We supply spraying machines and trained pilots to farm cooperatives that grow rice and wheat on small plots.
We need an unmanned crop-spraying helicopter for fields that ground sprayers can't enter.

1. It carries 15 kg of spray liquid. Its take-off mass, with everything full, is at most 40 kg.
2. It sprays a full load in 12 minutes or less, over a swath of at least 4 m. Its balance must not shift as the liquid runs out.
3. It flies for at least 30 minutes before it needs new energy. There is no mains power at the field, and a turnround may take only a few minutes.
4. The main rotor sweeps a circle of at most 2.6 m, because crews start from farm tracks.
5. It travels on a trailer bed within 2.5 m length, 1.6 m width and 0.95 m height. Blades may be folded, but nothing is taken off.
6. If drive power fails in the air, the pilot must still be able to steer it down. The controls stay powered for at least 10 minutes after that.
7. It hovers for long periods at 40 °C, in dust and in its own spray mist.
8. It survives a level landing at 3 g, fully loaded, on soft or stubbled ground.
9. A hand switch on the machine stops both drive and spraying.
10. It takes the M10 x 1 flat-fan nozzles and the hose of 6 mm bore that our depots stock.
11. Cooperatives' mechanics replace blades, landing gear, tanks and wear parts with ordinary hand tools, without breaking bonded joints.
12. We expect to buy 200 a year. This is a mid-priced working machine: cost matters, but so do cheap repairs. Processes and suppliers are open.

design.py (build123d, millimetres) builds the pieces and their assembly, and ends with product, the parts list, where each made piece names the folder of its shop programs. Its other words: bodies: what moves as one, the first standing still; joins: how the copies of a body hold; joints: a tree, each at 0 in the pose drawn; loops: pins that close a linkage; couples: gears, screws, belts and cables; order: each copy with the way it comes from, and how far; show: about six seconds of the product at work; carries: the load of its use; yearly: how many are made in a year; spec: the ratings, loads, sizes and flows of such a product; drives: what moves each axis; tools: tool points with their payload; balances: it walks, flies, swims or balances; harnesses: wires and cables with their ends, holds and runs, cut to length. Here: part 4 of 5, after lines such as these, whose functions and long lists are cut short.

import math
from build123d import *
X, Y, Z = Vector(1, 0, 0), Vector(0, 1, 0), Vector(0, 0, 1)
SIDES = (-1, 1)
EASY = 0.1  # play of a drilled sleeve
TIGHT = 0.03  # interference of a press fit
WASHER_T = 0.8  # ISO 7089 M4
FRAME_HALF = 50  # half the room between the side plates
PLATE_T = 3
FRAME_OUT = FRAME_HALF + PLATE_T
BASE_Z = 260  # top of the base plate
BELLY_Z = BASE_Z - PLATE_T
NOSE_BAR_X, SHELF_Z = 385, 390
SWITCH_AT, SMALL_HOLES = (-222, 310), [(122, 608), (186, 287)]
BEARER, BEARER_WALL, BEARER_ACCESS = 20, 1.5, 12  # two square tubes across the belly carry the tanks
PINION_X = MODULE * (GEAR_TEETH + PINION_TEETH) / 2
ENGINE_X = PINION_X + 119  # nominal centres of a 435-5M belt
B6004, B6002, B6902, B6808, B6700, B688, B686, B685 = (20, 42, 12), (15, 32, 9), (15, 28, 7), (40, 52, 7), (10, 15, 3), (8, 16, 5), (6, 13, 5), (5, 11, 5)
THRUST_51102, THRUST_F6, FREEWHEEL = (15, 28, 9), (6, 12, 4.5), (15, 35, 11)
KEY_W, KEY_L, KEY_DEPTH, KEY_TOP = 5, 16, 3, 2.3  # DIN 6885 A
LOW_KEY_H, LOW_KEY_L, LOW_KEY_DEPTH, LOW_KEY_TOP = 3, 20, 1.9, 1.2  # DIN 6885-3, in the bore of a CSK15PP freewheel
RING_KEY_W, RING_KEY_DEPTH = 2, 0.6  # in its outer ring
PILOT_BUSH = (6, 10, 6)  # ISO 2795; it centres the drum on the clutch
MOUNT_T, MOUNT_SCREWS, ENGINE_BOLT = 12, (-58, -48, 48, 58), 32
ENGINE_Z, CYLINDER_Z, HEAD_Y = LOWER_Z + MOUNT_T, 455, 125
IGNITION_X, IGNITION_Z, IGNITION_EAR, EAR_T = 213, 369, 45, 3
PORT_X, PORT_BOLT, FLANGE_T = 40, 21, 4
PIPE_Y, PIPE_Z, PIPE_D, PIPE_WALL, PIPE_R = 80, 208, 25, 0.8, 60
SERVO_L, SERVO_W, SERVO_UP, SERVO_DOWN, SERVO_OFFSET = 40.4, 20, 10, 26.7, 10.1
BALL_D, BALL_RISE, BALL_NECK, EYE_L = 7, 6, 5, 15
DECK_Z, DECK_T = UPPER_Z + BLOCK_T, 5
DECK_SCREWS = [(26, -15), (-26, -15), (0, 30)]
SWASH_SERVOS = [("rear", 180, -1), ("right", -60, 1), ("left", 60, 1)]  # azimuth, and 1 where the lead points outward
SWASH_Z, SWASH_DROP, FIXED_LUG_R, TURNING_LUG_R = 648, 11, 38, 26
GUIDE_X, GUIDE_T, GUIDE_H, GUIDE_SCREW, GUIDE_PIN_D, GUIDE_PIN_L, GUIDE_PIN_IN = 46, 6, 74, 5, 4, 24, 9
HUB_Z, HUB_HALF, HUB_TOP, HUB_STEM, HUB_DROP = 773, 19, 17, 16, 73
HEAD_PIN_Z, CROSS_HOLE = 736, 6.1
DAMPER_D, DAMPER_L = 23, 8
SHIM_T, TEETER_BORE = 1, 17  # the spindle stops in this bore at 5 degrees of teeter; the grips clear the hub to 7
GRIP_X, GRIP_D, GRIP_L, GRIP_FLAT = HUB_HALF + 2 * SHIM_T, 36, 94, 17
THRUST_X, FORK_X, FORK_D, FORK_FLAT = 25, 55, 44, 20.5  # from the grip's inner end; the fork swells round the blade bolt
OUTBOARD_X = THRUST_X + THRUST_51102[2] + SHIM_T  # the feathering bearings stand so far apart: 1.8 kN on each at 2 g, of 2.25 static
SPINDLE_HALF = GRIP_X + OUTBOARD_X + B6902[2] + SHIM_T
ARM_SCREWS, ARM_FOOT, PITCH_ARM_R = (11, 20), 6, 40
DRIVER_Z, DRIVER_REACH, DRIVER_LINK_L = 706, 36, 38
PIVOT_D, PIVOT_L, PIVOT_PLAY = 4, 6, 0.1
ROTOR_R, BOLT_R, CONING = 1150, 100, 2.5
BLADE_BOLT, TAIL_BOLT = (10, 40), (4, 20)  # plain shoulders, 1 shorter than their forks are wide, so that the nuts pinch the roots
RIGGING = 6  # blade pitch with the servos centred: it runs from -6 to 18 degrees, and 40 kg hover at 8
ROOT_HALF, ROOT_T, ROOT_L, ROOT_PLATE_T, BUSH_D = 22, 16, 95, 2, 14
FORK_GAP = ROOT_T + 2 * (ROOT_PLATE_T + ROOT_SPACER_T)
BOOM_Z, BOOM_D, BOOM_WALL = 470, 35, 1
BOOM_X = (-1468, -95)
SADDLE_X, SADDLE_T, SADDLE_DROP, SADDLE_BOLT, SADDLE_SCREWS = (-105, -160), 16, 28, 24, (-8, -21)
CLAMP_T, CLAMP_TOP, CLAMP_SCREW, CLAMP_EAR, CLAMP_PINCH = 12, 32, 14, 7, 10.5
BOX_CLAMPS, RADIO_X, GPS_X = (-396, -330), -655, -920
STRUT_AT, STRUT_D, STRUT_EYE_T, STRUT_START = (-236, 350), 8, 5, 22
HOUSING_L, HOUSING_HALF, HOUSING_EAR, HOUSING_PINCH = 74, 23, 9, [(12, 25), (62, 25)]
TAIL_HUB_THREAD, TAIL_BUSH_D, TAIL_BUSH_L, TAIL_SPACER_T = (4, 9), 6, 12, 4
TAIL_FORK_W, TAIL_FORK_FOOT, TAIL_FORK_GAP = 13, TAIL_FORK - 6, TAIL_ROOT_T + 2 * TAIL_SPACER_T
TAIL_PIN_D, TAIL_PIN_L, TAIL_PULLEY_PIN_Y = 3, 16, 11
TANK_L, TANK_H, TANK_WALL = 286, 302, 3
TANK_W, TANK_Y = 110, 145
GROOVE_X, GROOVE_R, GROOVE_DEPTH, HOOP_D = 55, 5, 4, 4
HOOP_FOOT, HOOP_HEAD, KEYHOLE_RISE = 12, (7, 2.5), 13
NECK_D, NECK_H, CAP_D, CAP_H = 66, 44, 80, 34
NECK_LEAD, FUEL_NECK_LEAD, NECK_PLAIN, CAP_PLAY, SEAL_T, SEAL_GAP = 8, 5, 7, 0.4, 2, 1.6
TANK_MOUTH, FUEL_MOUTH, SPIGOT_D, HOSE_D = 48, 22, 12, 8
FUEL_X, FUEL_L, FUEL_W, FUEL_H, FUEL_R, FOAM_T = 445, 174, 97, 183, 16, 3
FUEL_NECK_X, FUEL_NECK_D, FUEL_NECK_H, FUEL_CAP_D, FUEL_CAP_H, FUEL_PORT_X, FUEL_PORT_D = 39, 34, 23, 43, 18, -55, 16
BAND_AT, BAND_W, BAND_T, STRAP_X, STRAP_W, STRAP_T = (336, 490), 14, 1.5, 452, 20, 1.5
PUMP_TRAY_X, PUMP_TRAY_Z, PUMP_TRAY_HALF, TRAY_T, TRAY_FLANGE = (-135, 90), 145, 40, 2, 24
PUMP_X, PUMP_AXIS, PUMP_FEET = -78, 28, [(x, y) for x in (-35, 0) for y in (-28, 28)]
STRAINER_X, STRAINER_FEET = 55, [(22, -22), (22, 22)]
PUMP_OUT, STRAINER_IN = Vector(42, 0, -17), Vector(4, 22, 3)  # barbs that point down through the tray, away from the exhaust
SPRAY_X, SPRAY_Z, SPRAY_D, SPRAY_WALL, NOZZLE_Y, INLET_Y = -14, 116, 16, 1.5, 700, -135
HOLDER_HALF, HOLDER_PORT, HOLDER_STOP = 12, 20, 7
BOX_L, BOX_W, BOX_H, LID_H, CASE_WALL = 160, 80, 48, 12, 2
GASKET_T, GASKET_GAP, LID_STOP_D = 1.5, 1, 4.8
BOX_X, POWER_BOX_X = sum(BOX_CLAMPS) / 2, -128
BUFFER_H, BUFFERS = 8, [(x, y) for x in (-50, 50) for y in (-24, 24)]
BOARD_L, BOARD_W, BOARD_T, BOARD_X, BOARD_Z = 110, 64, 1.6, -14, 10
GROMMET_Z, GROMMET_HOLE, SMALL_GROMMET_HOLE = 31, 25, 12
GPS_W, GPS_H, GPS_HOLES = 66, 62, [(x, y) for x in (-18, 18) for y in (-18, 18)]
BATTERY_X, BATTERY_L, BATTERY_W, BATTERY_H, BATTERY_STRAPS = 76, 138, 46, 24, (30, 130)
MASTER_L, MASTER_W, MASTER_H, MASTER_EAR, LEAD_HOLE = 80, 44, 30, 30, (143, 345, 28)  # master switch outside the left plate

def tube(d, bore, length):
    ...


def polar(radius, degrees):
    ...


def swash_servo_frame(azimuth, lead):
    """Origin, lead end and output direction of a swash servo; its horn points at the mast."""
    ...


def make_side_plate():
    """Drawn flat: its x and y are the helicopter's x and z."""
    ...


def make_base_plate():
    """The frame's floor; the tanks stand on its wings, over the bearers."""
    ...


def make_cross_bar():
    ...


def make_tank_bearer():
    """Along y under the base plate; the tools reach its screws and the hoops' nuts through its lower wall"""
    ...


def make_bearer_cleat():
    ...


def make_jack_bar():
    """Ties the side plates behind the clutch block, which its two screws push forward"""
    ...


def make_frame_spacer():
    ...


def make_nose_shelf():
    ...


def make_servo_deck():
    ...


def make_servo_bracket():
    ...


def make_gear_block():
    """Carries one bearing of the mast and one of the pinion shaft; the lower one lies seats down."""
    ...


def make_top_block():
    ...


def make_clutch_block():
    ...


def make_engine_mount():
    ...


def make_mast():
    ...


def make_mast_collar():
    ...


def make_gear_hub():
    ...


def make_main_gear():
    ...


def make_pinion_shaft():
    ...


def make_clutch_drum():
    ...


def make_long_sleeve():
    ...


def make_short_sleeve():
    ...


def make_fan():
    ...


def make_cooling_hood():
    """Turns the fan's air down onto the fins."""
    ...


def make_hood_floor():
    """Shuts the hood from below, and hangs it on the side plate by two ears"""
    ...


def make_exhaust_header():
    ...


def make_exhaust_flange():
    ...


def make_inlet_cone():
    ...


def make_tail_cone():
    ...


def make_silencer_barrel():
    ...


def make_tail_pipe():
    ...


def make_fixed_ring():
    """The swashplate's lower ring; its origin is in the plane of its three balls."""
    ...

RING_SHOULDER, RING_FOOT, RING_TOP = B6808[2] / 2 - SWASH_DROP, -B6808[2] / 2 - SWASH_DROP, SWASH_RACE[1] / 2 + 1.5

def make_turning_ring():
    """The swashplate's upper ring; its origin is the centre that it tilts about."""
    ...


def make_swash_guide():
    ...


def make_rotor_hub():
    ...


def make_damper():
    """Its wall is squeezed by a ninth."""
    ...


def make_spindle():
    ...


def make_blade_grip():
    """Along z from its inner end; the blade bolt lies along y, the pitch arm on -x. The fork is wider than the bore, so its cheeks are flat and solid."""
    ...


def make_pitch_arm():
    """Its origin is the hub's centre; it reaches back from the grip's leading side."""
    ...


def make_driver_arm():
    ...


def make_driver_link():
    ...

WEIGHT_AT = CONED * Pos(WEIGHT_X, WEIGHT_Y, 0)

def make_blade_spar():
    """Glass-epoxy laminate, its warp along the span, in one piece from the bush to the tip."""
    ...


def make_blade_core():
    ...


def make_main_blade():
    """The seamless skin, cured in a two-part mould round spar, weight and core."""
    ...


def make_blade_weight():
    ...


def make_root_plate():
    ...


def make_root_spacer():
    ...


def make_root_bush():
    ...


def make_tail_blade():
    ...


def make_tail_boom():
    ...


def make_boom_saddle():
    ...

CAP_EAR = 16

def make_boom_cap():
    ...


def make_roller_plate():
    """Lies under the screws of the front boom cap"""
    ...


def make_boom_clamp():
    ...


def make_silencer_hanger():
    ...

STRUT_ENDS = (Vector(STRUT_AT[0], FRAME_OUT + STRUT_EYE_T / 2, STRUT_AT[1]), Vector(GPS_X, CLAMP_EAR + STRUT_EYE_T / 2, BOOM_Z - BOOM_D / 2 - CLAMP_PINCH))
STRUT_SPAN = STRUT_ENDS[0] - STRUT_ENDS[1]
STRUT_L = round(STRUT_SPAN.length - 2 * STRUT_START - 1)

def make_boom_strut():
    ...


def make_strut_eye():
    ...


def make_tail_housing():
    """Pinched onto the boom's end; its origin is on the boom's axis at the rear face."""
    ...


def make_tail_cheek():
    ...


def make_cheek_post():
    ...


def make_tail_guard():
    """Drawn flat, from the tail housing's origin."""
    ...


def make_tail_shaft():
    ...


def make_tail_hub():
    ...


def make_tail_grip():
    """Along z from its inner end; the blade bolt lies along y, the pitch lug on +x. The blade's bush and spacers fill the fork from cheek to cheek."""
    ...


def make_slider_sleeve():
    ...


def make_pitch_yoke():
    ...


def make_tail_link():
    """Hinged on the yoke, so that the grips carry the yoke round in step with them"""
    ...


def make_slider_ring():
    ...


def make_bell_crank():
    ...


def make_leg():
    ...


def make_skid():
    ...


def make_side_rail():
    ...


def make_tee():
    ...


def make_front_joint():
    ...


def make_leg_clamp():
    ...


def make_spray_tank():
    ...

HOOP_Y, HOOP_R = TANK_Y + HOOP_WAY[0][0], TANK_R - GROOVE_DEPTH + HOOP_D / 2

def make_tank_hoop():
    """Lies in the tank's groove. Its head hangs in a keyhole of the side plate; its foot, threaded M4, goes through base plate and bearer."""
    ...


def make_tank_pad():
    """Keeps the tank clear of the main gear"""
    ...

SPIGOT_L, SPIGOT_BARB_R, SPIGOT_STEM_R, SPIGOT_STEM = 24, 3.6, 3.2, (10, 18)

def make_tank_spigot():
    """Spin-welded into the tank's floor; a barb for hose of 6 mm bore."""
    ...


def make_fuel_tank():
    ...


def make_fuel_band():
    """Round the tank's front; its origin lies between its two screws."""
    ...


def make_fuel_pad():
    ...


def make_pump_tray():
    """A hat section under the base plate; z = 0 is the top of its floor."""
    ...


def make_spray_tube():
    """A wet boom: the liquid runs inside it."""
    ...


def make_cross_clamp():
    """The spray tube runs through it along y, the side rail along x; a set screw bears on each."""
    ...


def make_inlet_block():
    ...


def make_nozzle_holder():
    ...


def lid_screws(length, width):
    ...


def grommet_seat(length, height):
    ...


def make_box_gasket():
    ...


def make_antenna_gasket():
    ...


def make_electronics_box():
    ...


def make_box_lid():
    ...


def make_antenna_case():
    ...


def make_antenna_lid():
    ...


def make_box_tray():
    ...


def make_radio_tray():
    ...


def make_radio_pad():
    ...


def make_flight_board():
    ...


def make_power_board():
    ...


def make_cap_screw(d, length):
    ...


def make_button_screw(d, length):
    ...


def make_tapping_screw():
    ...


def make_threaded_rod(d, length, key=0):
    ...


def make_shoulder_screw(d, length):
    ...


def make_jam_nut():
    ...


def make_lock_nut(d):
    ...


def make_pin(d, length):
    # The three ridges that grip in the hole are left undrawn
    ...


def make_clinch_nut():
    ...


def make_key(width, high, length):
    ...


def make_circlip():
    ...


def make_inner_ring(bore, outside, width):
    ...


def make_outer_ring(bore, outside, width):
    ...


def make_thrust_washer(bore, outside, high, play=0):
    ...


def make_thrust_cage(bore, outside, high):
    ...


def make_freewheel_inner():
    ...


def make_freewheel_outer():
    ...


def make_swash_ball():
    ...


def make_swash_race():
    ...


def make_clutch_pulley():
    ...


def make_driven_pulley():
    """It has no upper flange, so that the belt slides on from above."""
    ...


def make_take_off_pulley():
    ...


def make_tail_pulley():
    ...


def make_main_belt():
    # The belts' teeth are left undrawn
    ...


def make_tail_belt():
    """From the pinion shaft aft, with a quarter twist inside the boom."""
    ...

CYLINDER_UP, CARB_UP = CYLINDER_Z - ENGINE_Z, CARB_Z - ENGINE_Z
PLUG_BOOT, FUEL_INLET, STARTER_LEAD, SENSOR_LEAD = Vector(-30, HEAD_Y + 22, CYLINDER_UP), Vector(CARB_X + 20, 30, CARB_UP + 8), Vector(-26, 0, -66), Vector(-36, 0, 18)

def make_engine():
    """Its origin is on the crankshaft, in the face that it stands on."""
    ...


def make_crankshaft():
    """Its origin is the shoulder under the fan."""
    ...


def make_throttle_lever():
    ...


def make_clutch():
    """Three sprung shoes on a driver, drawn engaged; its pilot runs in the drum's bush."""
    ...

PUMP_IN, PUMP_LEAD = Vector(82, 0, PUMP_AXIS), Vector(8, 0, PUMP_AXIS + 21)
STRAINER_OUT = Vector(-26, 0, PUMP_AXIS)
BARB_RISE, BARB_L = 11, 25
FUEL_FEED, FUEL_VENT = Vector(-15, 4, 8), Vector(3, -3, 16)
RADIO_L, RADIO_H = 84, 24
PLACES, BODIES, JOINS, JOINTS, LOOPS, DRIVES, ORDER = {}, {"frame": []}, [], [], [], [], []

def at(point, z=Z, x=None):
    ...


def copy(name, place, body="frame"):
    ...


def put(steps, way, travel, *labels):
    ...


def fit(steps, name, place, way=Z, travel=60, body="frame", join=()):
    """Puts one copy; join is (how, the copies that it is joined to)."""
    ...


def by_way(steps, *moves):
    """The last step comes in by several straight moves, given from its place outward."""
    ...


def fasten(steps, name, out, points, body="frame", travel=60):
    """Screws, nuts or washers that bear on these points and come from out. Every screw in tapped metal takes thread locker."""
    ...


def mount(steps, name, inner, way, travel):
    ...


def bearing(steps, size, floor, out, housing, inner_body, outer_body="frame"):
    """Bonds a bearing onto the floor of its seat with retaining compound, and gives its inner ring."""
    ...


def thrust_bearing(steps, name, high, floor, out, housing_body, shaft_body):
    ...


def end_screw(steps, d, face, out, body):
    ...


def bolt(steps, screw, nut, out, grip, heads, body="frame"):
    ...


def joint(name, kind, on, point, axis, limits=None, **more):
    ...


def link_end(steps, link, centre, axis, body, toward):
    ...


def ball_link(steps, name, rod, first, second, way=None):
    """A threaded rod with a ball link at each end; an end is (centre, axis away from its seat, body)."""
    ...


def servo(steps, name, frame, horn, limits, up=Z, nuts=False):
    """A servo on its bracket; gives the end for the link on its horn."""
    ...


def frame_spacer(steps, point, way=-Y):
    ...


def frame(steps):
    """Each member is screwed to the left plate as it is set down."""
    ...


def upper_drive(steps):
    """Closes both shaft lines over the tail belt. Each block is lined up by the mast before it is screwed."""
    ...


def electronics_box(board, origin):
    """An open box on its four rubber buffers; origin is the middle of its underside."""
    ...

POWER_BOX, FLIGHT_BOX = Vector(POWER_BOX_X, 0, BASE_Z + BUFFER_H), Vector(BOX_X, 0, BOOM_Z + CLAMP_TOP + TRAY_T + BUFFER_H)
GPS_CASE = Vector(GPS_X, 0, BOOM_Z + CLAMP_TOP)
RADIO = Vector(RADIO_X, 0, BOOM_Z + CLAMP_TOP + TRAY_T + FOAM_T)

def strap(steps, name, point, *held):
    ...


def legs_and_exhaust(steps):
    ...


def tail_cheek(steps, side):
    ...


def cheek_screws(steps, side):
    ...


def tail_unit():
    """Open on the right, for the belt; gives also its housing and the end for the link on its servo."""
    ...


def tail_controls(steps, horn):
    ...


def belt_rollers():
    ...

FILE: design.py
def tail(steps):
    boom, pinch = [], lambda x, y: (x, -y, STRUT_ENDS[1].Z)
    tube_copy = fit(boom, "Tail boom", at((BOOM_X[0], 0, BOOM_Z), X))
    unit, housing, horn = tail_unit()
    mount(boom, "tail unit", unit, -X, 300)
    JOINS.append([housing, tube_copy, "clamp"])
    fasten(boom, "Cap screw M4x16", -Y, [(BOOM_X[0] + x, -HOUSING_EAR, BOOM_Z + z) for x, z in HOUSING_PINCH])
    for x in (GPS_X, RADIO_X, *BOX_CLAMPS):
        fit(boom, "Boom clamp", at((x, 0, BOOM_Z), X, Y), X, 30 + BOOM_X[1] - x, join=("clamp", tube_copy))
    bolt(boom, "Cap screw M4x20", "Lock nut M4", -Y, 2 * CLAMP_EAR, [pinch(x, CLAMP_EAR) for x in (RADIO_X, *BOX_CLAMPS)])
    mount(steps, "boom", boom, -X, 420)
    # The endless belt is dropped over the open tops of mast and pinion, drawn aft through the boom, and hung over the tail shaft's free end.
    # The boom lies forward in its saddles for this, and is drawn aft to tighten the belt.
    steps.append({"put": [copy("Tail belt", at((PINION_X, 0, BOOM_Z)))], "in_place": "threaded"})
    tail_cheek(steps, -1)
    cheek_screws(steps, -1)
    for x in SADDLE_X:
        fit(steps, "Boom cap", at((x, 0, BOOM_Z)), travel=300, join=("clamp", tube_copy))
    mount(steps, "belt rollers", belt_rollers(), Z, 200)
    fasten(steps, "Cap screw M4x25", Z, [(x, side * SADDLE_BOLT, BOOM_Z + CAP_EAR + under) for x, under in zip(SADDLE_X, (TRAY_T, 0)) for side in SIDES])
    frame_spacer(steps, STRUT_AT, -X)
    for side in SIDES:
        strut, (front, rear) = [], (Vector(end.X, side * end.Y, end.Z) for end in STRUT_ENDS)
        along = (front - rear).normalized()
        flat = Vector(along.X, 0, along.Z).normalized()
        rod = fit(strut, "Boom strut", at((front + rear - along * STRUT_L) / 2, along))
        fit(strut, "Strut eye", at(front, Y * -side, -flat), along, join=("glue", rod))
        fit(strut, "Strut eye", at(rear, Y * side, flat), -along, join=("glue", rod))
        mount(steps, f"strut {side:+}", strut, Y * side, 100)
        fasten(steps, "Cap screw M4x20", Y * side, [front + Y * side * STRUT_EYE_T / 2])
    bolt(steps, "Cap screw M4x30", "Lock nut M4", -Y, 2 * (CLAMP_EAR + STRUT_EYE_T), [pinch(GPS_X, CLAMP_EAR + STRUT_EYE_T)])
    tail_controls(steps, horn)


def boom_modules(steps):
    top = BOOM_Z + CLAMP_TOP
    fit(steps, "Box tray", at((BOX_X, 0, top)))
    tray = fit(steps, "Radio tray", at((RADIO_X, 0, top)))
    case = fit(steps, "Antenna case", at(GPS_CASE))
    fasten(steps, "Button screw M4x10", Z, [(x, side * CLAMP_SCREW, top + TRAY_T) for x in (GPS_X, RADIO_X, *BOX_CLAMPS) for side in SIDES])
    mount(steps, "flight box", electronics_box("Flight board", FLIGHT_BOX), Z, 60)
    fasten(steps, "Lock nut M3", -Z, [(BOX_X + x, y, top) for x, y in BUFFERS])
    pad = fit(steps, "Radio pad", at(RADIO - Z * FOAM_T), join=("glue", tray))  # adhesive on both faces
    fit(steps, "Radio", at(RADIO), join=("glue", pad))
    fit(steps, "Small grommet", at(GPS_CASE + grommet_seat(GPS_W, GPS_H), X), X, join=("snap", case))
    fit(steps, "Satellite receiver", at(GPS_CASE + Z * BOARD_Z))
    fasten(steps, "Tapping screw", Z, [GPS_CASE + Vector(x, y, BOARD_Z + BOARD_T) for x, y in GPS_HOLES])


def swashplate():
    steps, fixed, centre = [], [], Vector(0, 0, SWASH_Z)
    ring = fit(steps, "Turning ring", at(centre), body="swash tilt")
    _, race = put(steps, -Z, 40, copy("Swash ball", at(centre), "collective"), copy("Swash race", at(centre), "swash tilt"))
    lower = fit(fixed, "Fixed ring", at(centre - Z * SWASH_DROP), body="fixed ring")
    inner = bearing(fixed, 6808, centre + Z * RING_FOOT, Z, lower, "swash tilt", "fixed ring")
    fit(fixed, "Guide pin", at((FIXED_LUG_R - GUIDE_PIN_IN, 0, SWASH_Z - SWASH_DROP), X), X, body="fixed ring", join=("press", lower))
    mount(steps, "fixed ring", fixed, -Z, 40)
    JOINS.extend([[race, ring, "glue"], [inner, ring, "glue"]])
    for k, side in enumerate((1, -1), 1):
        out, link, scissor = X * side, f"driver link {k}", []
        knee, ball = out * DRIVER_REACH + Z * DRIVER_Z, centre + out * (TURNING_LUG_R + BALL_RISE)
        down = (ball - knee).normalized()
        fit(scissor, "Driver link", at(knee, Y, down), body=link)
        fit(scissor, "Link rod M3x20", at(knee + down * (DRIVER_LINK_L - 7.5), -down), down, body=link)
        link_end(scissor, link, ball, out, "swash tilt", -down)
        mount(steps, link, scissor, out, 60)
        fasten(steps, "Cap screw M3x16", out, [ball + out * BALL_NECK], "swash tilt", 20)
        LOOPS.append({"between": [link, "swash tilt"], "type": "ball", "at": tuple(ball), "axis": tuple(out)})
    joint("collective", "slide", "rotor", centre, Z, [-8.3, 8.3])
    joint("swash tilt", "ball", "collective", centre, Z, {"tilt": [-10, 10], "lean": [-10, 10], "turn": [-2, 2]})
    joint("fixed ring", "hinge", "swash tilt", centre, Z)
    # With fore-and-aft tilt the guide pin also slides endwise through its slot
    LOOPS.append({"between": ["frame", "fixed ring"], "type": "slot", "at": (GUIDE_X, 0, SWASH_Z - SWASH_DROP), "along": tuple(Z), "axis": tuple(X)})
    return steps


def rigged(side):
    """Where a main blade's leading edge and its upper side point."""
    return (way.rotate(Axis.X, -side * RIGGING) for way in (Y * -side, Z))


def rotor_head():
    steps, centre = [], Vector(0, 0, HUB_Z)
    hub = fit(steps, "Rotor hub", at(centre), body="rotor")
    dampers = [fit(steps, "Damper", at(centre + X * side * (HUB_HALF - DAMPER_L), X * side), X * side, body="rotor", join=("press", hub)) for side in SIDES]
    spindle = fit(steps, "Spindle", at(centre - X * SPINDLE_HALF, X), X, 100, "rotor", join=("press", *dampers))
    for k, side in enumerate((1, -1), 1):
        grip, out, body = [], X * side, f"blade pitch {k}"
        root, (lead, up) = centre + out * GRIP_X, rigged(side)
        shim = lambda x: fit(steps, "Spindle shim", at(root + out * x, out), out, 80, "rotor")
        for n in (2, 1):
            shim(-n * SHIM_T)
        holder = fit(grip, "Blade grip", at(root, out, -lead), body=body)
        bearing(grip, 6902, root + out * B6902[2], -out, holder, "rotor", body)
        fit(grip, "Pitch arm", at(centre, up, out), lead, body=body)
        fasten(grip, "Cap screw M3x12", lead, [root + out * x + lead * (GRIP_FLAT + ARM_FOOT) for x in ARM_SCREWS], body)
        mount(steps, body, grip, out, 100)
        thrust_bearing(steps, "Grip thrust", THRUST_51102[2], root + out * THRUST_X, out, body, "rotor")
        shim(OUTBOARD_X - SHIM_T)
        outboard = at(root + out * OUTBOARD_X, out)  # its outer ring floats, so the thrust bearing takes all the pull
        put(steps, out, 80, copy("Bearing 6902 inner", outboard, "rotor"), copy("Bearing 6902 outer", outboard, body))
        shim(OUTBOARD_X + B6902[2])
        end_screw(steps, 8, centre + out * SPINDLE_HALF, out, "rotor")
        joint(body, "hinge", "rotor", root, -out, [-12, 12])
    return steps


def controls(steps):
    deck, horns = [], []
    fit(deck, "Servo deck", at((0, 0, DECK_Z)))
    for name, azimuth, lead in SWASH_SERVOS:
        horns.append(servo(deck, f"{name} servo", swash_servo_frame(azimuth, lead), -Vector(polar(1, azimuth)), [-22, 22]))
    fit(deck, "Swash guide", at((GUIDE_X, 0, DECK_Z + DECK_T), X, Y))
    fasten(deck, "Cap screw M3x12", -Z, [(GUIDE_X, side * GUIDE_SCREW, DECK_Z) for side in SIDES])
    mount(steps, "servo deck", deck, Z, 200)
    fasten(steps, "Cap screw M4x12", Z, [(x, y, DECK_Z + DECK_T) for x, y in DECK_SCREWS])
    mount(steps, "swashplate", swashplate(), Z, 140)
    for (name, azimuth, _), horn in zip(SWASH_SERVOS, horns):
        radial = Vector(polar(1, azimuth))
        ball_link(steps, f"{name} link", 20, horn, (radial * (FIXED_LUG_R + BALL_RISE) + Z * (SWASH_Z - SWASH_DROP), radial, "fixed ring"))
    mount(steps, "rotor head", rotor_head(), Z, 80)
    bolt(steps, "Cap screw M6x40", "Lock nut M6", X, 2 * HUB_STEM, [(HUB_STEM, 0, HEAD_PIN_Z)], "rotor")
    for k, side in enumerate((1, -1), 1):
        out, lead, arm = X * side, Y * -side, f"driver arm {k}"
        shoulder, knee = Z * DRIVER_Z - lead * HUB_STEM, out * DRIVER_REACH + Z * DRIVER_Z
        fit(steps, "Driver arm", at(Z * DRIVER_Z, Z, out), -lead, body=arm)
        fasten(steps, "Shoulder screw", -lead, [shoulder], "rotor")
        fasten(steps, "Shoulder screw", lead, [knee - lead * PIVOT_L / 2], arm)
        joint(arm, "hinge", "rotor", shoulder, lead, [-13, 13])
        joint(f"driver link {k}", "hinge", arm, knee, lead, [-13, 13])
    for k, side in enumerate((1, -1), 1):
        lug, (lead, _) = Y * -side, rigged(side)
        ball_link(steps, f"pitch link {k}", 114, (lug * (TURNING_LUG_R + BALL_RISE) + Z * SWASH_Z, lug, "swash tilt"), (lead * PITCH_ARM_R + Z * HUB_Z, lead, f"blade pitch {k}"))


FUEL_TANK = Vector(FUEL_X, 0, SHELF_Z + FOAM_T)


def screw_on(steps, kind, body, tank, mouth, lead):
    cap, top = [], mouth + Z * SEAL_GAP
    seal = fit(cap, f"{kind} seal", at(top, -Z), -Z, body=body, join=("press", fit(cap, f"{kind} cap", at(top), body=body)))
    mount(steps, body, cap, Z, 4 * lead)
    steps[-1] |= {"lead": lead, "at": tuple(mouth)}
    joint(body, "screw", "frame", mouth, Z, [0, 4 * 360], pitch=lead, comes_out=True, holds_by=[seal, tank])


def tanks(steps):
    for side in SIDES:
        tank, floor, out = [], Vector(0, side * TANK_Y, BASE_Z), Y * side
        shell = fit(tank, "Spray tank", at(floor))
        fit(tank, "Tank spigot", at(floor, -Z), -Z, join=("weld", shell))
        screw_on(tank, "Tank", f"tank cap {SIDES.index(side) + 1}", shell, floor + Z * (TANK_H + NECK_H), NECK_LEAD)
        mount(steps, f"tank {side:+}", tank, out, 200)
        by_way(steps, out * 25, Z * 40, out * 150)
        put(steps, out, 220, *[copy("Tank hoop", at(floor + X * s * GROOVE_X, Z, out)) for s in SIDES])
        by_way(steps, Z * KEYHOLE_RISE, out * 220)
        feet = [Vector(s * GROOVE_X, side * HOOP_Y, BELLY_Z - BEARER_WALL) for s in SIDES]
        fasten(steps, "Washer M4", -Z, feet)
        fasten(steps, "Lock nut M4", -Z, [foot - Z * WASHER_T for foot in feet])
    fit(steps, "Fuel pad", at((NOSE_BAR_X, 0, SHELF_Z)), travel=260, join=("glue", "Nose shelf-1"))
    fit(steps, "Fuel band", at((BAND_AT[0], 0, BAND_AT[1])), X, 220)
    for side in SIDES:
        bolt(steps, "Cap screw M4x12", "Lock nut M4", Y * side, PLATE_T + BAND_T, [(BAND_AT[0], side * FRAME_OUT, BAND_AT[1])])
        by_way(steps, Y * -side * 15, X * 120, Z * 150)
    tank = fit(steps, "Fuel tank", at(FUEL_TANK), travel=260)
    fit(steps, "Fuel fitting", at(FUEL_TANK + Vector(FUEL_PORT_X, 0, FUEL_H)), travel=220, join=("press", tank))
    screw_on(steps, "Fuel", "fuel cap", tank, FUEL_TANK + Vector(FUEL_NECK_X, 0, FUEL_H + FUEL_NECK_H), FUEL_NECK_LEAD)
    strap(steps, "Fuel strap", (STRAP_X, 0, SHELF_Z - PLATE_T), tank, "Nose shelf-1")


def lids(steps):
    for name, rim, length, width in (("Box", POWER_BOX + Z * BOX_H, BOX_L, BOX_W), ("Box", FLIGHT_BOX + Z * BOX_H, BOX_L, BOX_W), ("Antenna", GPS_CASE + Z * GPS_H, GPS_W, GPS_W)):
        for piece, z in (("gasket", (GASKET_GAP - GASKET_T) / 2), ("lid", GASKET_GAP)):
            fit(steps, f"{name} {piece}", at(rim + Z * z))
            if rim.Z < BOOM_Z:
                by_way(steps, Z * 12, -X * 220)
        fasten(steps, "Tapping screw", Z, [rim + Vector(x, y, GASKET_GAP + CASE_WALL) for x, y in lid_screws(length, width)], travel=30)


def main_blades(steps):
    """All bonds are toughened epoxy. Each blade is proof-pulled to 12 kN, and pairs are matched in mass and balance."""
    for k, side in enumerate((1, -1), 1):
        blade, body, pin = [], f"blade lag {k}", Vector(side * BOLT_R, 0, HUB_Z)
        lead, up = rigged(side)
        root = at(pin, up, X * side)
        spar = fit(blade, "Blade spar", root, body=body)
        weight = fit(blade, "Blade weight", root * WEIGHT_AT, lead, 80, body, ("glue", spar))
        core = fit(blade, "Blade core", root, -lead, 80, body, ("glue", spar))
        skin = fit(blade, "Main blade", root, up, body=body, join=("overmould", spar, weight, core))
        bush = fit(blade, "Root bush", root * Pos(0, 0, -FORK_GAP / 2), up, body=body, join=("glue", spar, skin))
        for way in (up, -up):
            plate = fit(blade, "Root plate", at(pin + way * ROOT_T / 2, way, X * side), way, body=body, join=("glue", skin, bush))
            spacer = fit(blade, "Root spacer", at(pin + way * (ROOT_T / 2 + ROOT_PLATE_T), way), way, body=body, join=("glue", plate, bush))
        mount(steps, f"blade {k}", blade, X * side, 80)
        fasten(steps, "Blade bolt", up, [pin + up * (FORK_FLAT - BLADE_BOLT[1])], f"blade pitch {k}")
        fasten(steps, "Washer M8", -up, [pin - up * FORK_FLAT], f"blade pitch {k}", 20)
        fasten(steps, "Lock nut M8", -up, [pin - up * (FORK_FLAT + 1.6)], f"blade pitch {k}", 20)
        joint(body, "hinge", f"blade pitch {k}", pin, up, [-90, 90], holds_by=[spacer, f"Blade grip-{k}"])


for stage in (frame, legs_and_exhaust, tail, upper_drive, boom_modules, controls, lids, tanks, main_blades):
    stage(ORDER)


def copies(name, piece):
    return [place * piece for place in PLACES[name]]


def thread(male, d, pitch, start, way, length):
    return {"male": male, "d": d, "pitch": pitch, "from": tuple(Vector(start)), "to": tuple(Vector(start) + way * length)}


def unit(name, material, finish, grams, *threads, **more):
    return {"bought": name, "material": material, "finish": finish, "grams": grams, **({"threads": list(threads)} if threads else {}), **more}


ENGINE = "petrol engine, two-stroke opposed twin 100 cc, 6.5 kW at 7800 rpm, with carburettor, Hall sensor and 12 V starter-generator with solenoid and 12.4 V 12 A regulator"
SERVO = "brushless servo, 40 x 20 case, 8 to 13 V, 1.8 A and 3.2 N m at stall, steel gears, magnetic position sensor, latching socket with rubber boot"
LINK = "ball link rod end M3 with 7 mm stand-off ball"
SPRAG = "sprag freewheel bearing CSK15PP, 15 x 35 x 11, keyways in both rings, 17 N m"
SWITCH = "sealed toggle switch, single pole, 15 A 28 V DC, 12 mm bush"
ENGINE_THREADS = [thread(False, 6, 1, (a * ENGINE_BOLT, b * ENGINE_BOLT, 0), Z, 10) for a in SIDES for b in SIDES]
ENGINE_THREADS += [thread(False, 5, 0.8, (PORT_X, a * PIPE_Y, CYLINDER_UP + b * PORT_BOLT), -X, 12) for a in SIDES for b in SIDES]

# ---------------------------------------------------------------- wiring and hoses
# +PACK     11.1 V  battery to the master switch, 90 mm in a sleeve (Pack lead); the charging socket is on this side of its breakers
# +START    11.1 V  20 A breaker, to the starter-generator (Starter lead): 45 A for two seconds to start, then 12 A back at 12.4 V
# +BAT      11.1 V  15 A breaker, to the power board (Battery lead); if the generator fails the pack carries it for a quarter of an hour
# +SERVO    11.1 V  power board F1, 10 A, to the flight board (Servo feed, Servo supply); a 2.6 A fuse for each servo of 1.8 A
# +ARMED    11.1 V  power board F2, 5 A, through the stop switch (Stop lead): it cuts ignition, starter and pump; when the radio falls silent the controller cuts the pump at once, but the ignition only after landing
# +5V, +3V3         flight board, 2 A and 0.5 A: radio, satellite receiver, controller, inertial sensor, barometer
# Each wire lists the sum of all that it feeds, with every servo stalled.
# Servos, each with its own driver, position sensor and plug: flight board J2 to J6 (Right and Throttle servo lead, Left loom, Boom loom)
# Pump, 2.5 A: power board Q1 (Pump lead).  Ignition, 0.9 A: Q3; starter solenoid, 0.9 A: Q2; engine speed: J5.5 (Engine loom)
# Hall sensor: the ignition (Sensor lead).  Commands between the boards: Signal link, Signal feed
# Radio, which also sends voltage and engine speed to the pilot: J8; satellite receiver, and compass on a bus of its own: J9 (Boom loom)

FLIGHT_PORT, POWER_PORT = (box + Vector(BOX_L / 2 - 1, 0, GROMMET_Z) for box in (FLIGHT_BOX, POWER_BOX))
GPS_PORT = GPS_CASE + grommet_seat(GPS_W, GPS_H)
ON_ENGINE, ON_PUMP, ON_STRAINER = Vector(ENGINE_X, 0, ENGINE_Z), Vector(PUMP_X, 0, PUMP_TRAY_Z), Vector(STRAINER_X, 0, PUMP_TRAY_Z)
ON_IGNITION, FUEL_PORT = Vector(IGNITION_X, -FRAME_OUT - 11, IGNITION_Z), FUEL_TANK + Vector(FUEL_PORT_X, 0, FUEL_H)
BOOM_INLET = Vector(SPRAY_X - HOLDER_PORT - BARB_RISE, INLET_Y + BARB_L, SPRAY_Z)


def socket(board, number):
    return {"board": f"{board} board-1", "ref": f"J{number}"}


def end(on, by, point, out, **more):
    return {"on": on, "by": by, "at": tuple(Vector(point)), "out": tuple(out), **more}


def inline(kind, point, out, mates):
    """Half of a sealed plug pair, where the boom's wiring parts from the frame's."""
    return {"by": kind, "at": point, "out": tuple(out), "row": tuple(Y), "mates": mates}


def tie(on, point, along=X):
    return {"tie": on, "at": tuple(Vector(point)), "along": tuple(along)}


def sealed(port, y, z):
    """Silicone in a box's grommet keeps the spray out and the pull off the plugs."""
    return {"by": "glue", "on": "Grommet-1" if port is POWER_PORT else "Grommet-2", "at": tuple(port + Vector(0, y, z)), "along": tuple(X)}


def boom_tie(x, angle, d):
    return tie("Tail boom-1", Vector(x, *polar((BOOM_D + d) / 2, angle)) + Z * BOOM_Z, -X)


def strut_tie(side, x, d):
    point, along = STRUT_ENDS[1] + STRUT_SPAN * ((x - GPS_X) / STRUT_SPAN.X), STRUT_SPAN.normalized()
    return tie(f"Boom strut-{SIDES.index(side) + 1}", (x, side * point.Y, point.Z + (STRUT_D + d) / 2), (along.X, side * along.Y, along.Z))


def plate_tie(side, x, z, y=FRAME_HALF - 3, along=X):
    return tie(f"Side plate-{2 - SIDES.index(side)}", (x, side * y, z), along)


def master_lead(z, pitch):
    """A pair that leaves the master switch through the side plate."""
    return end("Master switch-1", "lead", (LEAD_HOLE[0], FRAME_OUT, LEAD_HOLE[1] + z), -Y, row=tuple(X), pitch=pitch)


def servo_lead(number):
    case = Plane(PLACES["Servo"][number - 1])
    return end(f"Servo-{number}", "JST PA 3", case.from_local_coords((SERVO_L / 2 - SERVO_OFFSET, 0, 3.5 - SERVO_DOWN)), case.x_dir, row=tuple(case.y_dir))


def servo_wires(channel, plug, to):
    return [[net, f"{plug}.{pin}", f"{to}.{pin}", f"AWG22 silicone {colour}", amps]
            for pin, (net, colour, amps) in enumerate(((f"PULSE{channel}", "white", 0.01), (f"+SERVO{channel}", "red", 1.8), ("GND", "black", 1.8)), 1)]


def servo_socket(channel):
    return socket("Flight", channel + 1) | {"keyed": "numbered sleeve"}


def pair(name, first, second, run, nets, size, amps, holds=None, cover="sleeve"):
    wires = [[net, f"a.{pin}", f"b.{pin}", f"{size} silicone {'red' if net[0] == '+' else 'black'}", amps] for pin, net in enumerate(nets, 1)]
    return {"name": name, "after": "@swashplate", "ends": {"a": first, "b": second}, "holds": holds or {}, "runs": [{"via": ["a", *run, "b"], "cover": cover}], "wires": wires}


def line(name, kind, d, first, second, *run):
    return {"name": name, "ends": {"a": first, "b": second}, "runs": [["a", *run, "b"]], "cables": [{"kind": kind, "d": d, "from": "a", "to": "b"}]}


SUPPLY_PLUG, SIGNAL_PLUG = (-372, -28, 438), (-360, 24, 424)
SIGNAL_WIRES = [[net, f"a.{pin}", f"b.{pin}", f"AWG26 {colour}", 0.01] for pin, (net, colour) in
                enumerate(zip("PUMP IGNITE START TACH VOLTS GND".split(), "blue orange green yellow white black".split()), 1)]
# The spray hoses pass 70 mm or more under the exhaust.
# Each hose is pushed over its barb and has an ear clamp; it is drawn from the barb's tip
SPRAY_HOSE, FUEL_HOSE, SPARK_LEAD = "clear PU hose", "clear FKM-lined fuel hose", "screened ignition cable"
HARNESSES = [
    pair("Pack lead", end("Battery-1", "XT90", (BATTERY_X + BATTERY_L / 2 - 38, 0, BASE_Z + BATTERY_H), Z, row=tuple(X)), master_lead(-7, 6), [90], ("GND", "+PACK"), "AWG10", 13.8),
    pair("Battery lead", socket("Power", 1), master_lead(8, 4), [70, "g", 80, (-24, 14, 306), "t1", 100, "t2", 110, (116, 26, 336), (128, 20, 358)], ("GND", "+BAT"), "AWG14", 13.8,
         {"g": sealed(POWER_PORT, 3.5, 4.5), "t1": plate_tie(1, 0, 312, FRAME_HALF - 5), "t2": plate_tie(1, 96, 318, FRAME_HALF - 5)}, "twisted"),
    pair("Starter lead", master_lead(1, 5), end("Engine-1", "XT60", ON_ENGINE + STARTER_LEAD + Z * 15, -X, row=tuple(Y)), [75], ("GND", "+START"), "AWG12", 12),
    pair("Stop lead", socket("Power", 3), end("Stop switch-1", "spade 4.8", (SWITCH_AT[0], 25 - FRAME_HALF, SWITCH_AT[1]), Y, row=tuple(Z), pitch=18),
         [105, (-110, 6, 316), "g", 155, (-30, 10, 322), (-50, 40, 346), "t1", 70, "t2", 105, (-224, 30, 325)], ("+FUSED", "+ARMED"), "AWG20", 4.5,
         {"g": sealed(POWER_PORT, -2, 6.5), "t1": plate_tie(1, -120, 349, along=-X), "t2": plate_tie(1, -185, 349, along=-X)}, "twisted"),
    pair("Pump lead", socket("Power", 4), end("Pump-1", "Superseal 2", ON_PUMP + PUMP_LEAD, Z, row=tuple(X)),
         [85, "g", 105, (-10, -10, 275), (-6, -26, 258), "t1", 90, (-38, -28, 232)], ("+ARMED", "PUMP_LOW"), "AWG20", 2.5, {"g": sealed(POWER_PORT, 2.5, -6.5), "t1": tie("Base plate-1", (-20, -34.5, BELLY_Z - 2.5), -X)}, "twisted"),
    pair("Servo supply", socket("Flight", 1), inline("Superseal 2", SUPPLY_PLUG, X, "Servo feed.a"),
         [75, "f", 145, (-255, -14, 515), (-262, -24, 465), "t1", 60], ("GND", "+SERVO"), "AWG16", 9.3, {"f": sealed(FLIGHT_PORT, -4.5, -3.5), "t1": boom_tie(-300, 215, 8)}),
    pair("Servo feed", inline("Superseal 2", SUPPLY_PLUG, -X, "Servo supply.b"), socket("Power", 2),
         [160, (-470, -34, 425), (-490, -38, 402), "t2", 135, "t3", 190, (-250, -40, 362), "t4", 185, (-50, -40, 346), (-28, -16, 320), "g", 70], ("GND", "+SERVO"), "AWG16", 9.3,
         {"g": sealed(POWER_PORT, -5.5, 1), "t2": strut_tie(-1, -455, 8), "t3": strut_tie(-1, -330, 8), "t4": plate_tie(-1, -150, 349, FRAME_HALF - 4)}),
    {"name": "Signal link", "after": "@swashplate", "ends": {"a": socket("Flight", 7), "b": inline("M8 6", SIGNAL_PLUG, X, "Signal feed.a")},
     "holds": {"f": sealed(FLIGHT_PORT, 1.5, -6.5), "t1": boom_tie(-280, 290, 6)},
     "runs": [{"via": ["a", 95, "f", 150, (-245, 14, 510), (-245, 24, 465), "t1", 65, "b"], "cover": "grey braid"}], "wires": SIGNAL_WIRES},
    {"name": "Signal feed", "after": "@swashplate", "ends": {"a": inline("M8 6", SIGNAL_PLUG, -X, "Signal link.b"), "b": socket("Power", 6)},
     "holds": {"g": sealed(POWER_PORT, 6.5, -2), "t2": strut_tie(1, -390, 6), "t3": plate_tie(1, -150, 342)},
     "runs": [{"via": ["a", 90, (-420, 38, 400), "t2", 350, (-362, 30, 350), (-365, 30, 290), (-300, 36, 288), (-240, 44, 325), "t3", 185, (-50, 34, 336), (-24, 18, 316), "g", 80, "b"],
               "cover": "grey braid"}], "wires": SIGNAL_WIRES},
    {"name": "Engine loom", "after": "@swashplate",
     "ends": {"a": socket("Power", 5), "spark": end("Ignition-1", "Micro-Fit 3", ON_IGNITION + Vector(-35, 0, -15), -X, row=tuple(Z)),
              "starter": end("Engine-1", "lead", ON_ENGINE + STARTER_LEAD, -X, row=tuple(Z), pitch=2.2)},
     "holds": {"g": sealed(POWER_PORT, -3, -5), "t1": plate_tie(-1, 0, 312, FRAME_HALF - 4), "t2": plate_tie(-1, 96, 318, FRAME_HALF - 4)},
     "runs": [{"via": ["a", 65, "g", 75, "t1", 100, "t2"], "cover": "braid"},
              {"via": ["t2", 95, (132, -42, 338), (150, -60, 348), "spark"], "cover": "braid"}, {"via": ["t2", 115, "starter"], "cover": "twisted"}],
     "wires": [["+ARMED", "a.1", "starter.1", "AWG20 silicone red", 0.9], ["SOLENOID_LOW", "a.4", "starter.2", "AWG20 silicone green", 0.9],
               ["+IGNITION", "a.2", "spark.1", "AWG20 silicone orange", 0.9], ["GND", "a.3", "spark.2", "AWG20 silicone black", 0.9], ["SPARKS", "a.5", "spark.3", "AWG24 silicone yellow", 0.01]]},

    {"name": "Right servo lead", "after": "@swashplate", "ends": {"a": servo_socket(1), "servo": servo_lead(4)},
     "holds": {"f": sealed(FLIGHT_PORT, -6.5, 2.5), "t1": plate_tie(-1, -163, 528), "t2": plate_tie(-1, -112, 576)},
     "runs": [{"via": ["a", 60, "f", 150, (-225, -25, 510), "t1", 85, (-146, -44, 560), "t2", 140, (-70, -64, 590), (-25, -90, 598), (-4, -96, 602), "servo"], "cover": "twisted"}],
     "wires": servo_wires(1, "a", "servo")},
    {"name": "Throttle servo lead", "after": "@swashplate", "ends": {"a": servo_socket(2), "servo": servo_lead(1) | {"after": "Servo-1"}},
     "holds": {"f": sealed(FLIGHT_PORT, -3, 6), "t1": plate_tie(1, -163, 528), "t2": plate_tie(1, 0, 478) | {"after": "@boom"}, "t3": plate_tie(1, 138, 440)},
     "runs": [{"via": ["a", 60, "f", 165, (-225, 20, 505), "t1", 180, "t2", 150, "t3", 185, (185, 45, 416), (255, 45, 416), "servo"], "cover": "twisted"}],
     "wires": servo_wires(2, "a", "servo")},
    {"name": "Left loom", "after": "@swashplate", "ends": {"a": servo_socket(3), "b": servo_socket(4), "rear": servo_lead(3), "left": servo_lead(5)},
     "holds": {"f": sealed(FLIGHT_PORT, 2.5, 5.5), "t1": plate_tie(1, -112, 576, FRAME_HALF - 4), "t2": plate_tie(1, -10, 577, FRAME_OUT + 3)},
     "runs": [["a", 60, "f"], ["b", 60, "f"], {"via": ["f", 205, (-230, 14, 530), (-160, 44, 574), "t1"], "cover": "braid"},
              {"via": ["t1", 100, (-80, 56, 590), (-48, 62, 600), "rear"], "cover": "twisted"},
              {"via": ["t1", 110, (-70, 50, 585), (-35, 58, 582), "t2", 155, (40, 70, 586), (75, 82, 596), (94, 62, 603), "left"], "cover": "twisted"}],
     "wires": servo_wires(3, "a", "rear") + servo_wires(4, "b", "left")},
    {"name": "Boom loom", "after": "@swashplate",
     "ends": {"a": servo_socket(5), "b": socket("Flight", 8), "c": socket("Flight", 9), "servo": servo_lead(2),
              "radio": end("Radio-1", "JST GH 4", RADIO + Vector(RADIO_L / 2, 10, 10), X, row=tuple(Y)),
              "gnss": end("Satellite receiver-1", "JST GH 6", GPS_CASE + Vector(16, 0, BOARD_Z + 6), Z, row=tuple(Y), fitted_in_place=True)},
     "holds": {"f": sealed(FLIGHT_PORT, 6, -1), "s": sealed(GPS_PORT, 0, 0) | {"on": "Small grommet-1"}, **{f"t{k}": boom_tie(x, 0, 6) for k, x in enumerate((-290, -425, -560, -695, -830, -960, -1090, -1210, -1330), 1)}},
     "runs": [["a", 60, "f"], ["b", 100, (-345, 4, 556), "f"], ["c", 105, (-345, 16, 558), "f"],
              {"via": ["f", 125, (-255, 12, 525), (-255, 22, 485), "t1", 140, (-363, 27, 470), "t2", 140, "t3", 145, (RADIO_X, 27, 470), "t4", 140, "t5"], "cover": "braid"},
              ["t3", 80, (-580, 24, 495), "radio"], {"via": ["t5", 100, (-852, 20, 500), "s", 30, "gnss"], "cover": "twisted"},
              {"via": ["t5", 140, (GPS_X, 26, 470), "t6", 135, "t7", 125, "t8", 125, "t9", 70, "servo"], "cover": "twisted"}],
     "wires": servo_wires(5, "a", "servo") + [
         [net, f"{plug}.{pin}", f"{to}.{pin}", f"AWG26 {colour}", 0.1] for plug, to, nets, colours in
         (("b", "radio", "COMMAND TELEMETRY +5V GND", "white yellow red black"), ("c", "gnss", "+5V GNSS_RX GNSS_TX COMPASS_SCL COMPASS_SDA GND", "red green yellow blue white black"))
         for pin, (net, colour) in enumerate(zip(nets.split(), colours.split()), 1)]},
    line("Sensor lead", "3x0.14 screened cable", 3, end("Ignition-1", "lead", ON_IGNITION + Vector(-35, 4, 12), -X), end("Engine-1", "lead", ON_ENGINE + SENSOR_LEAD, -X), 135, (145, -58, 392), (141, -40, 396), (150, -10, 412)),
    line("Right spark lead", SPARK_LEAD, 5, end("Ignition-1", "lead", ON_IGNITION + Vector(-35, -5, 16), -X), end("Engine-1", "lead", ON_ENGINE + Vector(PLUG_BOOT.X, -PLUG_BOOT.Y, PLUG_BOOT.Z), -X), 150, (150, -105, 420)),
    line("Left spark lead", SPARK_LEAD, 5, end("Ignition-1", "lead", ON_IGNITION + Vector(-28, -3, 22), Z), end("Engine-1", "lead", ON_ENGINE + PLUG_BOOT, -X), 285, (168, -50, 432), (160, 50, 440), (152, 115, 452)),
    line("Fuel feed", FUEL_HOSE, 6, end("Fuel fitting-1", "fitting", FUEL_PORT + FUEL_FEED, -X), end("Engine-1", "fitting", ON_ENGINE + FUEL_INLET, X), 200, (325, 12, 570), (325, 26, 485)),
    line("Fuel vent", FUEL_HOSE, 5, end("Fuel fitting-1", "fitting", FUEL_PORT + FUEL_VENT, Z), {"by": "open", "at": (462, 0, 682), "out": tuple(-X)}, 140, (405, -2, 660)),
    *[line(f"{name} suction hose", SPRAY_HOSE, HOSE_D, end(f"Tank spigot-{k}", "fitting", (0, side * TANK_Y, BASE_Z - SPIGOT_L), -Z),
           end("Strainer-1", "fitting", ON_STRAINER + Vector(STRAINER_IN.X, side * STRAINER_IN.Y, STRAINER_IN.Z), -Z), 155, (2, side * 143, 160), "t", 135, (40, side * 35, 104))
      | {"holds": {"t": tie("Spray tube-1", (SPRAY_X + (SPRAY_D + HOSE_D) / 2, side * 90, SPRAY_Z), Y * -side)}} for k, name, side in ((1, "Right", -1), (2, "Left", 1))],
    line("Pump inlet hose", SPRAY_HOSE, HOSE_D, end("Strainer-1", "fitting", ON_STRAINER + STRAINER_OUT, -X), end("Pump-1", "fitting", ON_PUMP + PUMP_IN, X), 25),
    line("Pressure hose", SPRAY_HOSE, HOSE_D, end("Pump-1", "fitting", ON_PUMP + PUMP_OUT, -Z), end("Hose barb-1", "fitting", BOOM_INLET, Y), 145, (-39, -36, 92)) | {"after": "@undercarriage"},
]

if __name__ == "__main__":
    assembly = Compound(children=[
        *copies("Side plate", make_side_plate()),  # Side plate
        *copies("Base plate", make_base_plate()),  # Base plate
        *copies("Cross bar", make_cross_bar()),  # Cross bar
        *copies("Tank bearer", make_tank_bearer()),  # Tank bearer
        *copies("Bearer cleat", make_bearer_cleat()),  # Bearer cleat
        *copies("Jack bar", make_jack_bar()),  # Jack bar
        *copies("Frame spacer", make_frame_spacer()),  # Frame spacer
        *copies("Nose shelf", make_nose_shelf()),  # Nose shelf
        *copies("Servo deck", make_servo_deck()),  # Servo deck
        *copies("Servo bracket", make_servo_bracket()),  # Servo bracket
        *copies("Gear block", make_gear_block()),  # Gear block
        *copies("Top block", make_top_block()),  # Top block
        *copies("Clutch block", make_clutch_block()),  # Clutch block
        *copies("Engine mount", make_engine_mount()),  # Engine mount
        *copies("Mast", make_mast()),  # Mast
        *copies("Mast collar", make_mast_collar()),  # Mast collar
        *copies("Gear hub", make_gear_hub()),  # Gear hub
        *copies("Main gear", make_main_gear()),  # Main gear
        *copies("Pinion shaft", make_pinion_shaft()),  # Pinion shaft
        *copies("Clutch drum", make_clutch_drum()),  # Clutch drum
        *copies("Long sleeve", make_long_sleeve()),  # Long sleeve
        *copies("Short sleeve", make_short_sleeve()),  # Short sleeve
        *copies("Fan", make_fan()),  # Fan
        *copies("Cooling hood", make_cooling_hood()),  # Cooling hood
        *copies("Hood floor", make_hood_floor()),  # Hood floor
        *copies("Exhaust header", make_exhaust_header()),  # Exhaust header
        *copies("Exhaust flange", make_exhaust_flange()),  # Exhaust flange
        *copies("Inlet cone", make_inlet_cone()),  # Inlet cone
        *copies("Tail cone", make_tail_cone()),  # Tail cone
        *copies("Silencer barrel", make_silencer_barrel()),  # Silencer barrel
        *copies("Tail pipe", make_tail_pipe()),  # Tail pipe
        *copies("Silencer hanger", make_silencer_hanger()),  # Silencer hanger
        *copies("Fixed ring", make_fixed_ring()),  # Fixed ring
        *copies("Turning ring", make_turning_ring()),  # Turning ring
        *copies("Swash guide", make_swash_guide()),  # Swash guide
        *copies("Rotor hub", make_rotor_hub()),  # Rotor hub
        *copies("Damper", make_damper()),  # Damper
        *copies("Spindle", make_spindle()),  # Spindle
        *copies("Blade grip", make_blade_grip()),  # Blade grip
        *copies("Pitch arm", make_pitch_arm()),  # Pitch arm
        *copies("Driver arm", make_driver_arm()),  # Driver arm
        *copies("Driver link", make_driver_link()),  # Driver link
        *copies("Main blade", make_main_blade()),  # Main blade
        *copies("Blade spar", make_blade_spar()),  # Blade spar
        *copies("Blade core", make_blade_core()),  # Blade core
        *copies("Blade weight", make_blade_weight()),  # Blade weight
        *copies("Root plate", make_root_plate()),  # Root plate
        *copies("Root spacer", make_root_spacer()),  # Root spacer
        *copies("Root bush", make_root_bush()),  # Root bush
        *copies("Tail blade", make_tail_blade()),  # Tail blade
        *copies("Tail boom", make_tail_boom()),  # Tail boom
        *copies("Boom saddle", make_boom_saddle()),  # Boom saddle
        *copies("Boom cap", make_boom_cap()),  # Boom cap
        *copies("Roller plate", make_roller_plate()),  # Roller plate
        *copies("Boom clamp", make_boom_clamp()),  # Boom clamp
        *copies("Boom strut", make_boom_strut()),  # Boom strut
        *copies("Strut eye", make_strut_eye()),  # Strut eye
        *copies("Tail housing", make_tail_housing()),  # Tail housing
        *copies("Tail cheek", make_tail_cheek()),  # Tail cheek
        *copies("Cheek post", make_cheek_post()),  # Cheek post
        *copies("Tail guard", make_tail_guard()),  # Tail guard
        *copies("Tail shaft", make_tail_shaft()),  # Tail shaft
        *copies("Tail hub", make_tail_hub()),  # Tail hub
        *copies("Tail grip", make_tail_grip()),  # Tail grip
        *copies("Slider sleeve", make_slider_sleeve()),  # Slider sleeve
        *copies("Pitch yoke", make_pitch_yoke()),  # Pitch yoke
        *copies("Tail link", make_tail_link()),  # Tail link
        *copies("Slider ring", make_slider_ring()),  # Slider ring
        *copies("Bell crank", make_bell_crank()),  # Bell crank
        *copies("Leg", make_leg()),  # Leg
        *copies("Skid", make_skid()),  # Skid
        *copies("Side rail", make_side_rail()),  # Side rail
        *copies("Tee", make_tee()),  # Tee
        *copies("Front joint", make_front_joint()),  # Front joint
        *copies("Leg clamp", make_leg_clamp()),  # Leg clamp
        *copies("Spray tank", make_spray_tank()),  # Spray tank
        *copies("Tank hoop", make_tank_hoop()),  # Tank hoop
        *copies("Tank pad", make_tank_pad()),  # Tank pad
        *copies("Tank spigot", make_tank_spigot()),  # Tank spigot
        *copies("Fuel tank", make_fuel_tank()),  # Fuel tank
        *copies("Fuel band", make_fuel_band()),  # Fuel band
        *copies("Fuel pad", make_fuel_pad()),  # Fuel pad
        *copies("Pump tray", make_pump_tray()),  # Pump tray
        *copies("Spray tube", make_spray_tube()),  # Spray tube
        *copies("Cross clamp", make_cross_clamp()),  # Cross clamp
        *copies("Inlet block", make_inlet_block()),  # Inlet block
        *copies("Nozzle holder", make_nozzle_holder()),  # Nozzle holder
        *copies("Electronics box", make_electronics_box()),  # Electronics box
        *copies("Box lid", make_box_lid()),  # Box lid
        *copies("Antenna case", make_antenna_case()),  # Antenna case
        *copies("Antenna lid", make_antenna_lid()),  # Antenna lid
        *copies("Box gasket", make_box_gasket()),  # Box gasket
        *copies("Antenna gasket", make_antenna_gasket()),  # Antenna gasket
        *copies("Box tray", make_box_tray()),  # Box tray
        *copies("Radio tray", make_radio_tray()),  # Radio tray
        *copies("Radio pad", make_radio_pad()),  # Radio pad
        *copies("Flight board", make_flight_board()),  # Flight board
        *copies("Power board", make_power_board()),  # Power board
        *copies("Cap screw M3x10", make_cap_screw(3, 10)),  # Cap screw M3x10
        *copies("Cap screw M3x12", make_cap_screw(3, 12)),  # Cap screw M3x12
        *copies("Cap screw M3x16", make_cap_screw(3, 16)),  # Cap screw M3x16
        *copies("Cap screw M4x8", make_cap_screw(4, 8)),  # Cap screw M4x8
        *copies("Cap screw M4x12", make_cap_screw(4, 12)),  # Cap screw M4x12
        *copies("Cap screw M4x16", make_cap_screw(4, 16)),  # Cap screw M4x16
        *copies("Cap screw M4x20", make_cap_screw(4, 20)),  # Cap screw M4x20
        *copies("Cap screw M4x25", make_cap_screw(4, 25)),  # Cap screw M4x25
        *copies("Cap screw M4x30", make_cap_screw(4, 30)),  # Cap screw M4x30
        *copies("Cap screw M4x35", make_cap_screw(4, 35)),  # Cap screw M4x35
        *copies("Cap screw M5x12", make_cap_screw(5, 12)),  # Cap screw M5x12
        *copies("Cap screw M5x16", make_cap_screw(5, 16)),  # Cap screw M5x16
        *copies("Cap screw M5x35", make_cap_screw(5, 35)),  # Cap screw M5x35
        *copies("Cap screw M5x40", make_cap_screw(5, 40)),  # Cap screw M5x40
        *copies("Cap screw M6x16", make_cap_screw(6, 16)),  # Cap screw M6x16
        *copies("Cap screw M6x25", make_cap_screw(6, 25)),  # Cap screw M6x25
        *copies("Cap screw M6x40", make_cap_screw(6, 40)),  # Cap screw M6x40
        *copies("Cap screw M8x20", make_cap_screw(8, 20)),  # Cap screw M8x20
        *copies("Button screw M4x8", make_button_screw(4, 8)),  # Button screw M4x8
        *copies("Button screw M4x10", make_button_screw(4, 10)),  # Button screw M4x10
        *copies("Button screw M4x12", make_button_screw(4, 12)),  # Button screw M4x12
        *copies("Button screw M4x16", make_button_screw(4, 16)),  # Button screw M4x16
        *copies("Button screw M5x12", make_button_screw(5, 12)),  # Button screw M5x12
        *copies("Lock nut M3", make_lock_nut(3)),  # Lock nut M3
        *copies("Lock nut M4", make_lock_nut(4)),  # Lock nut M4
        *copies("Lock nut M5", make_lock_nut(5)),  # Lock nut M5
        *copies("Lock nut M6", make_lock_nut(6)),  # Lock nut M6
        *copies("Lock nut M8", make_lock_nut(8)),  # Lock nut M8
        *copies("Jam nut M4", make_jam_nut()),  # Jam nut M4
        *copies("Link rod M3x16", make_threaded_rod(3, 16)),  # Link rod M3x16
        *copies("Link rod M3x20", make_threaded_rod(3, 20)),  # Link rod M3x20
        *copies("Link rod M3x45", make_threaded_rod(3, 45)),  # Link rod M3x45
        *copies("Link rod M3x114", make_threaded_rod(3, 114)),  # Link rod M3x114
        *copies("Set screw M5x6", make_threaded_rod(5, 6, key=2.5)),  # Set screw M5x6
        *copies("Tapping screw", make_tapping_screw()),  # Tapping screw
        *copies("Washer M3", tube(7, 3.2, 0.5)),  # Washer M3
        *copies("Washer M4", tube(9, 4.3, WASHER_T)),  # Washer M4
        *copies("Washer M8", tube(16, 8.4, 1.6)),  # Washer M8
        *copies("Grooved pin", make_pin(TAIL_PIN_D, TAIL_PIN_L)),  # Grooved pin
        *copies("Guide pin", make_pin(GUIDE_PIN_D, GUIDE_PIN_L)),  # Guide pin
        *copies("Thick washer M6", tube(17, 6.4, 3)),  # Thick washer M6
        *copies("Thick washer M8", tube(23, 8.4, 4)),  # Thick washer M8
        *copies("Tail bush", tube(TAIL_BUSH_D, TAIL_BOLT[0], TAIL_BUSH_L)),  # Tail bush
        *copies("Tail spacer", tube(TAIL_FORK_W, TAIL_BUSH_D + EASY, TAIL_SPACER_T)),  # Tail spacer
        *copies("Pilot bush", tube(PILOT_BUSH[1] + TIGHT, PILOT_BUSH[0], PILOT_BUSH[2])),  # Pilot bush
        *copies("Roller shim", tube(6.8, 5.1, 1)),  # Roller shim
        *copies("Roller spacer", tube(6.8, 5.1, CAP_EAR - B685[2])),  # Roller spacer
        *copies("Clinch nut", make_clinch_nut()),  # Clinch nut
        *copies("Tank seal", tube(NECK_D + 1, TANK_MOUTH, SEAL_T)),  # Tank seal
        *copies("Fuel seal", tube(FUEL_NECK_D + 1, FUEL_MOUTH, SEAL_T)),  # Fuel seal
        *copies("Shoulder screw", make_shoulder_screw(PIVOT_D, PIVOT_L)),  # Shoulder screw
        *copies("Tail blade bolt", make_shoulder_screw(*TAIL_BOLT)),  # Tail blade bolt
        *copies("Blade bolt", make_shoulder_screw(*BLADE_BOLT)),  # Blade bolt
        *copies("Key", make_key(KEY_W, KEY_W, KEY_L)),  # Key
        *copies("Low key", make_key(KEY_W, LOW_KEY_H, LOW_KEY_L)),  # Low key
        *copies("Ring key", make_key(RING_KEY_W, RING_KEY_W, LOW_KEY_L)),  # Ring key
        *copies("Circlip", make_circlip()),  # Circlip
        *copies("Spindle shim", tube(19, B6902[0] + EASY, SHIM_T)),  # Spindle shim
        *copies("Tail shaft spacer", tube(10.5, 8.1, 8)),  # Tail shaft spacer
        *copies("Bearing 6004 inner", make_inner_ring(*B6004)),  # Bearing 6004 inner
        *copies("Bearing 6004 outer", make_outer_ring(*B6004)),  # Bearing 6004 outer
        *copies("Bearing 6002 inner", make_inner_ring(*B6002)),  # Bearing 6002 inner
        *copies("Bearing 6002 outer", make_outer_ring(*B6002)),  # Bearing 6002 outer
        *copies("Bearing 6902 inner", make_inner_ring(*B6902)),  # Bearing 6902 inner
        *copies("Bearing 6902 outer", make_outer_ring(*B6902)),  # Bearing 6902 outer
        *copies("Bearing 688 inner", make_inner_ring(*B688)),  # Bearing 688 inner
        *copies("Bearing 688 outer", make_outer_ring(*B688)),  # Bearing 688 outer
        *copies("Bearing 686 inner", make_inner_ring(*B686)),  # Bearing 686 inner
        *copies("Bearing 686 outer", make_outer_ring(*B686)),  # Bearing 686 outer
        *copies("Bearing 685 inner", make_inner_ring(*B685)),  # Bearing 685 inner
        *copies("Bearing 685 outer", make_outer_ring(*B685)),  # Bearing 685 outer
        *copies("Bearing 6700 inner", make_inner_ring(*B6700)),  # Bearing 6700 inner
        *copies("Bearing 6700 outer", make_outer_ring(*B6700)),  # Bearing 6700 outer
        *copies("Bearing 6808 inner", make_inner_ring(*B6808)),  # Bearing 6808 inner
        *copies("Bearing 6808 outer", make_outer_ring(*B6808)),  # Bearing 6808 outer
        *copies("Grip thrust housing washer", make_thrust_washer(*THRUST_51102, play=0.4)),  # Grip thrust housing washer
        *copies("Grip thrust cage", make_thrust_cage(*THRUST_51102)),  # Grip thrust cage
        *copies("Grip thrust shaft washer", make_thrust_washer(*THRUST_51102)),  # Grip thrust shaft washer
        *copies("Tail thrust housing washer", make_thrust_washer(*THRUST_F6, play=0.4)),  # Tail thrust housing washer
        *copies("Tail thrust cage", make_thrust_cage(*THRUST_F6)),  # Tail thrust cage
        *copies("Tail thrust shaft washer", make_thrust_washer(*THRUST_F6)),  # Tail thrust shaft washer
        *copies("Freewheel inner", make_freewheel_inner()),  # Freewheel inner
        *copies("Freewheel outer", make_freewheel_outer()),  # Freewheel outer
        *copies("Swash ball", make_swash_ball()),  # Swash ball
        *copies("Swash race", make_swash_race()),  # Swash race
        *copies("Clutch pulley", make_clutch_pulley()),  # Clutch pulley
        *copies("Driven pulley", make_driven_pulley()),  # Driven pulley
        *copies("Take-off pulley", make_take_off_pulley()),  # Take-off pulley
        *copies("Tail pulley", make_tail_pulley()),  # Tail pulley
        *copies("Main belt", make_main_belt()),  # Main belt
        *copies("Tail belt", make_tail_belt()),  # Tail belt
        *copies("Engine", make_engine()),  # Engine
        *copies("Crankshaft", make_crankshaft()),  # Crankshaft
        *copies("Throttle lever", make_throttle_lever()),  # Throttle lever
        *copies("Clutch", make_clutch()),  # Clutch
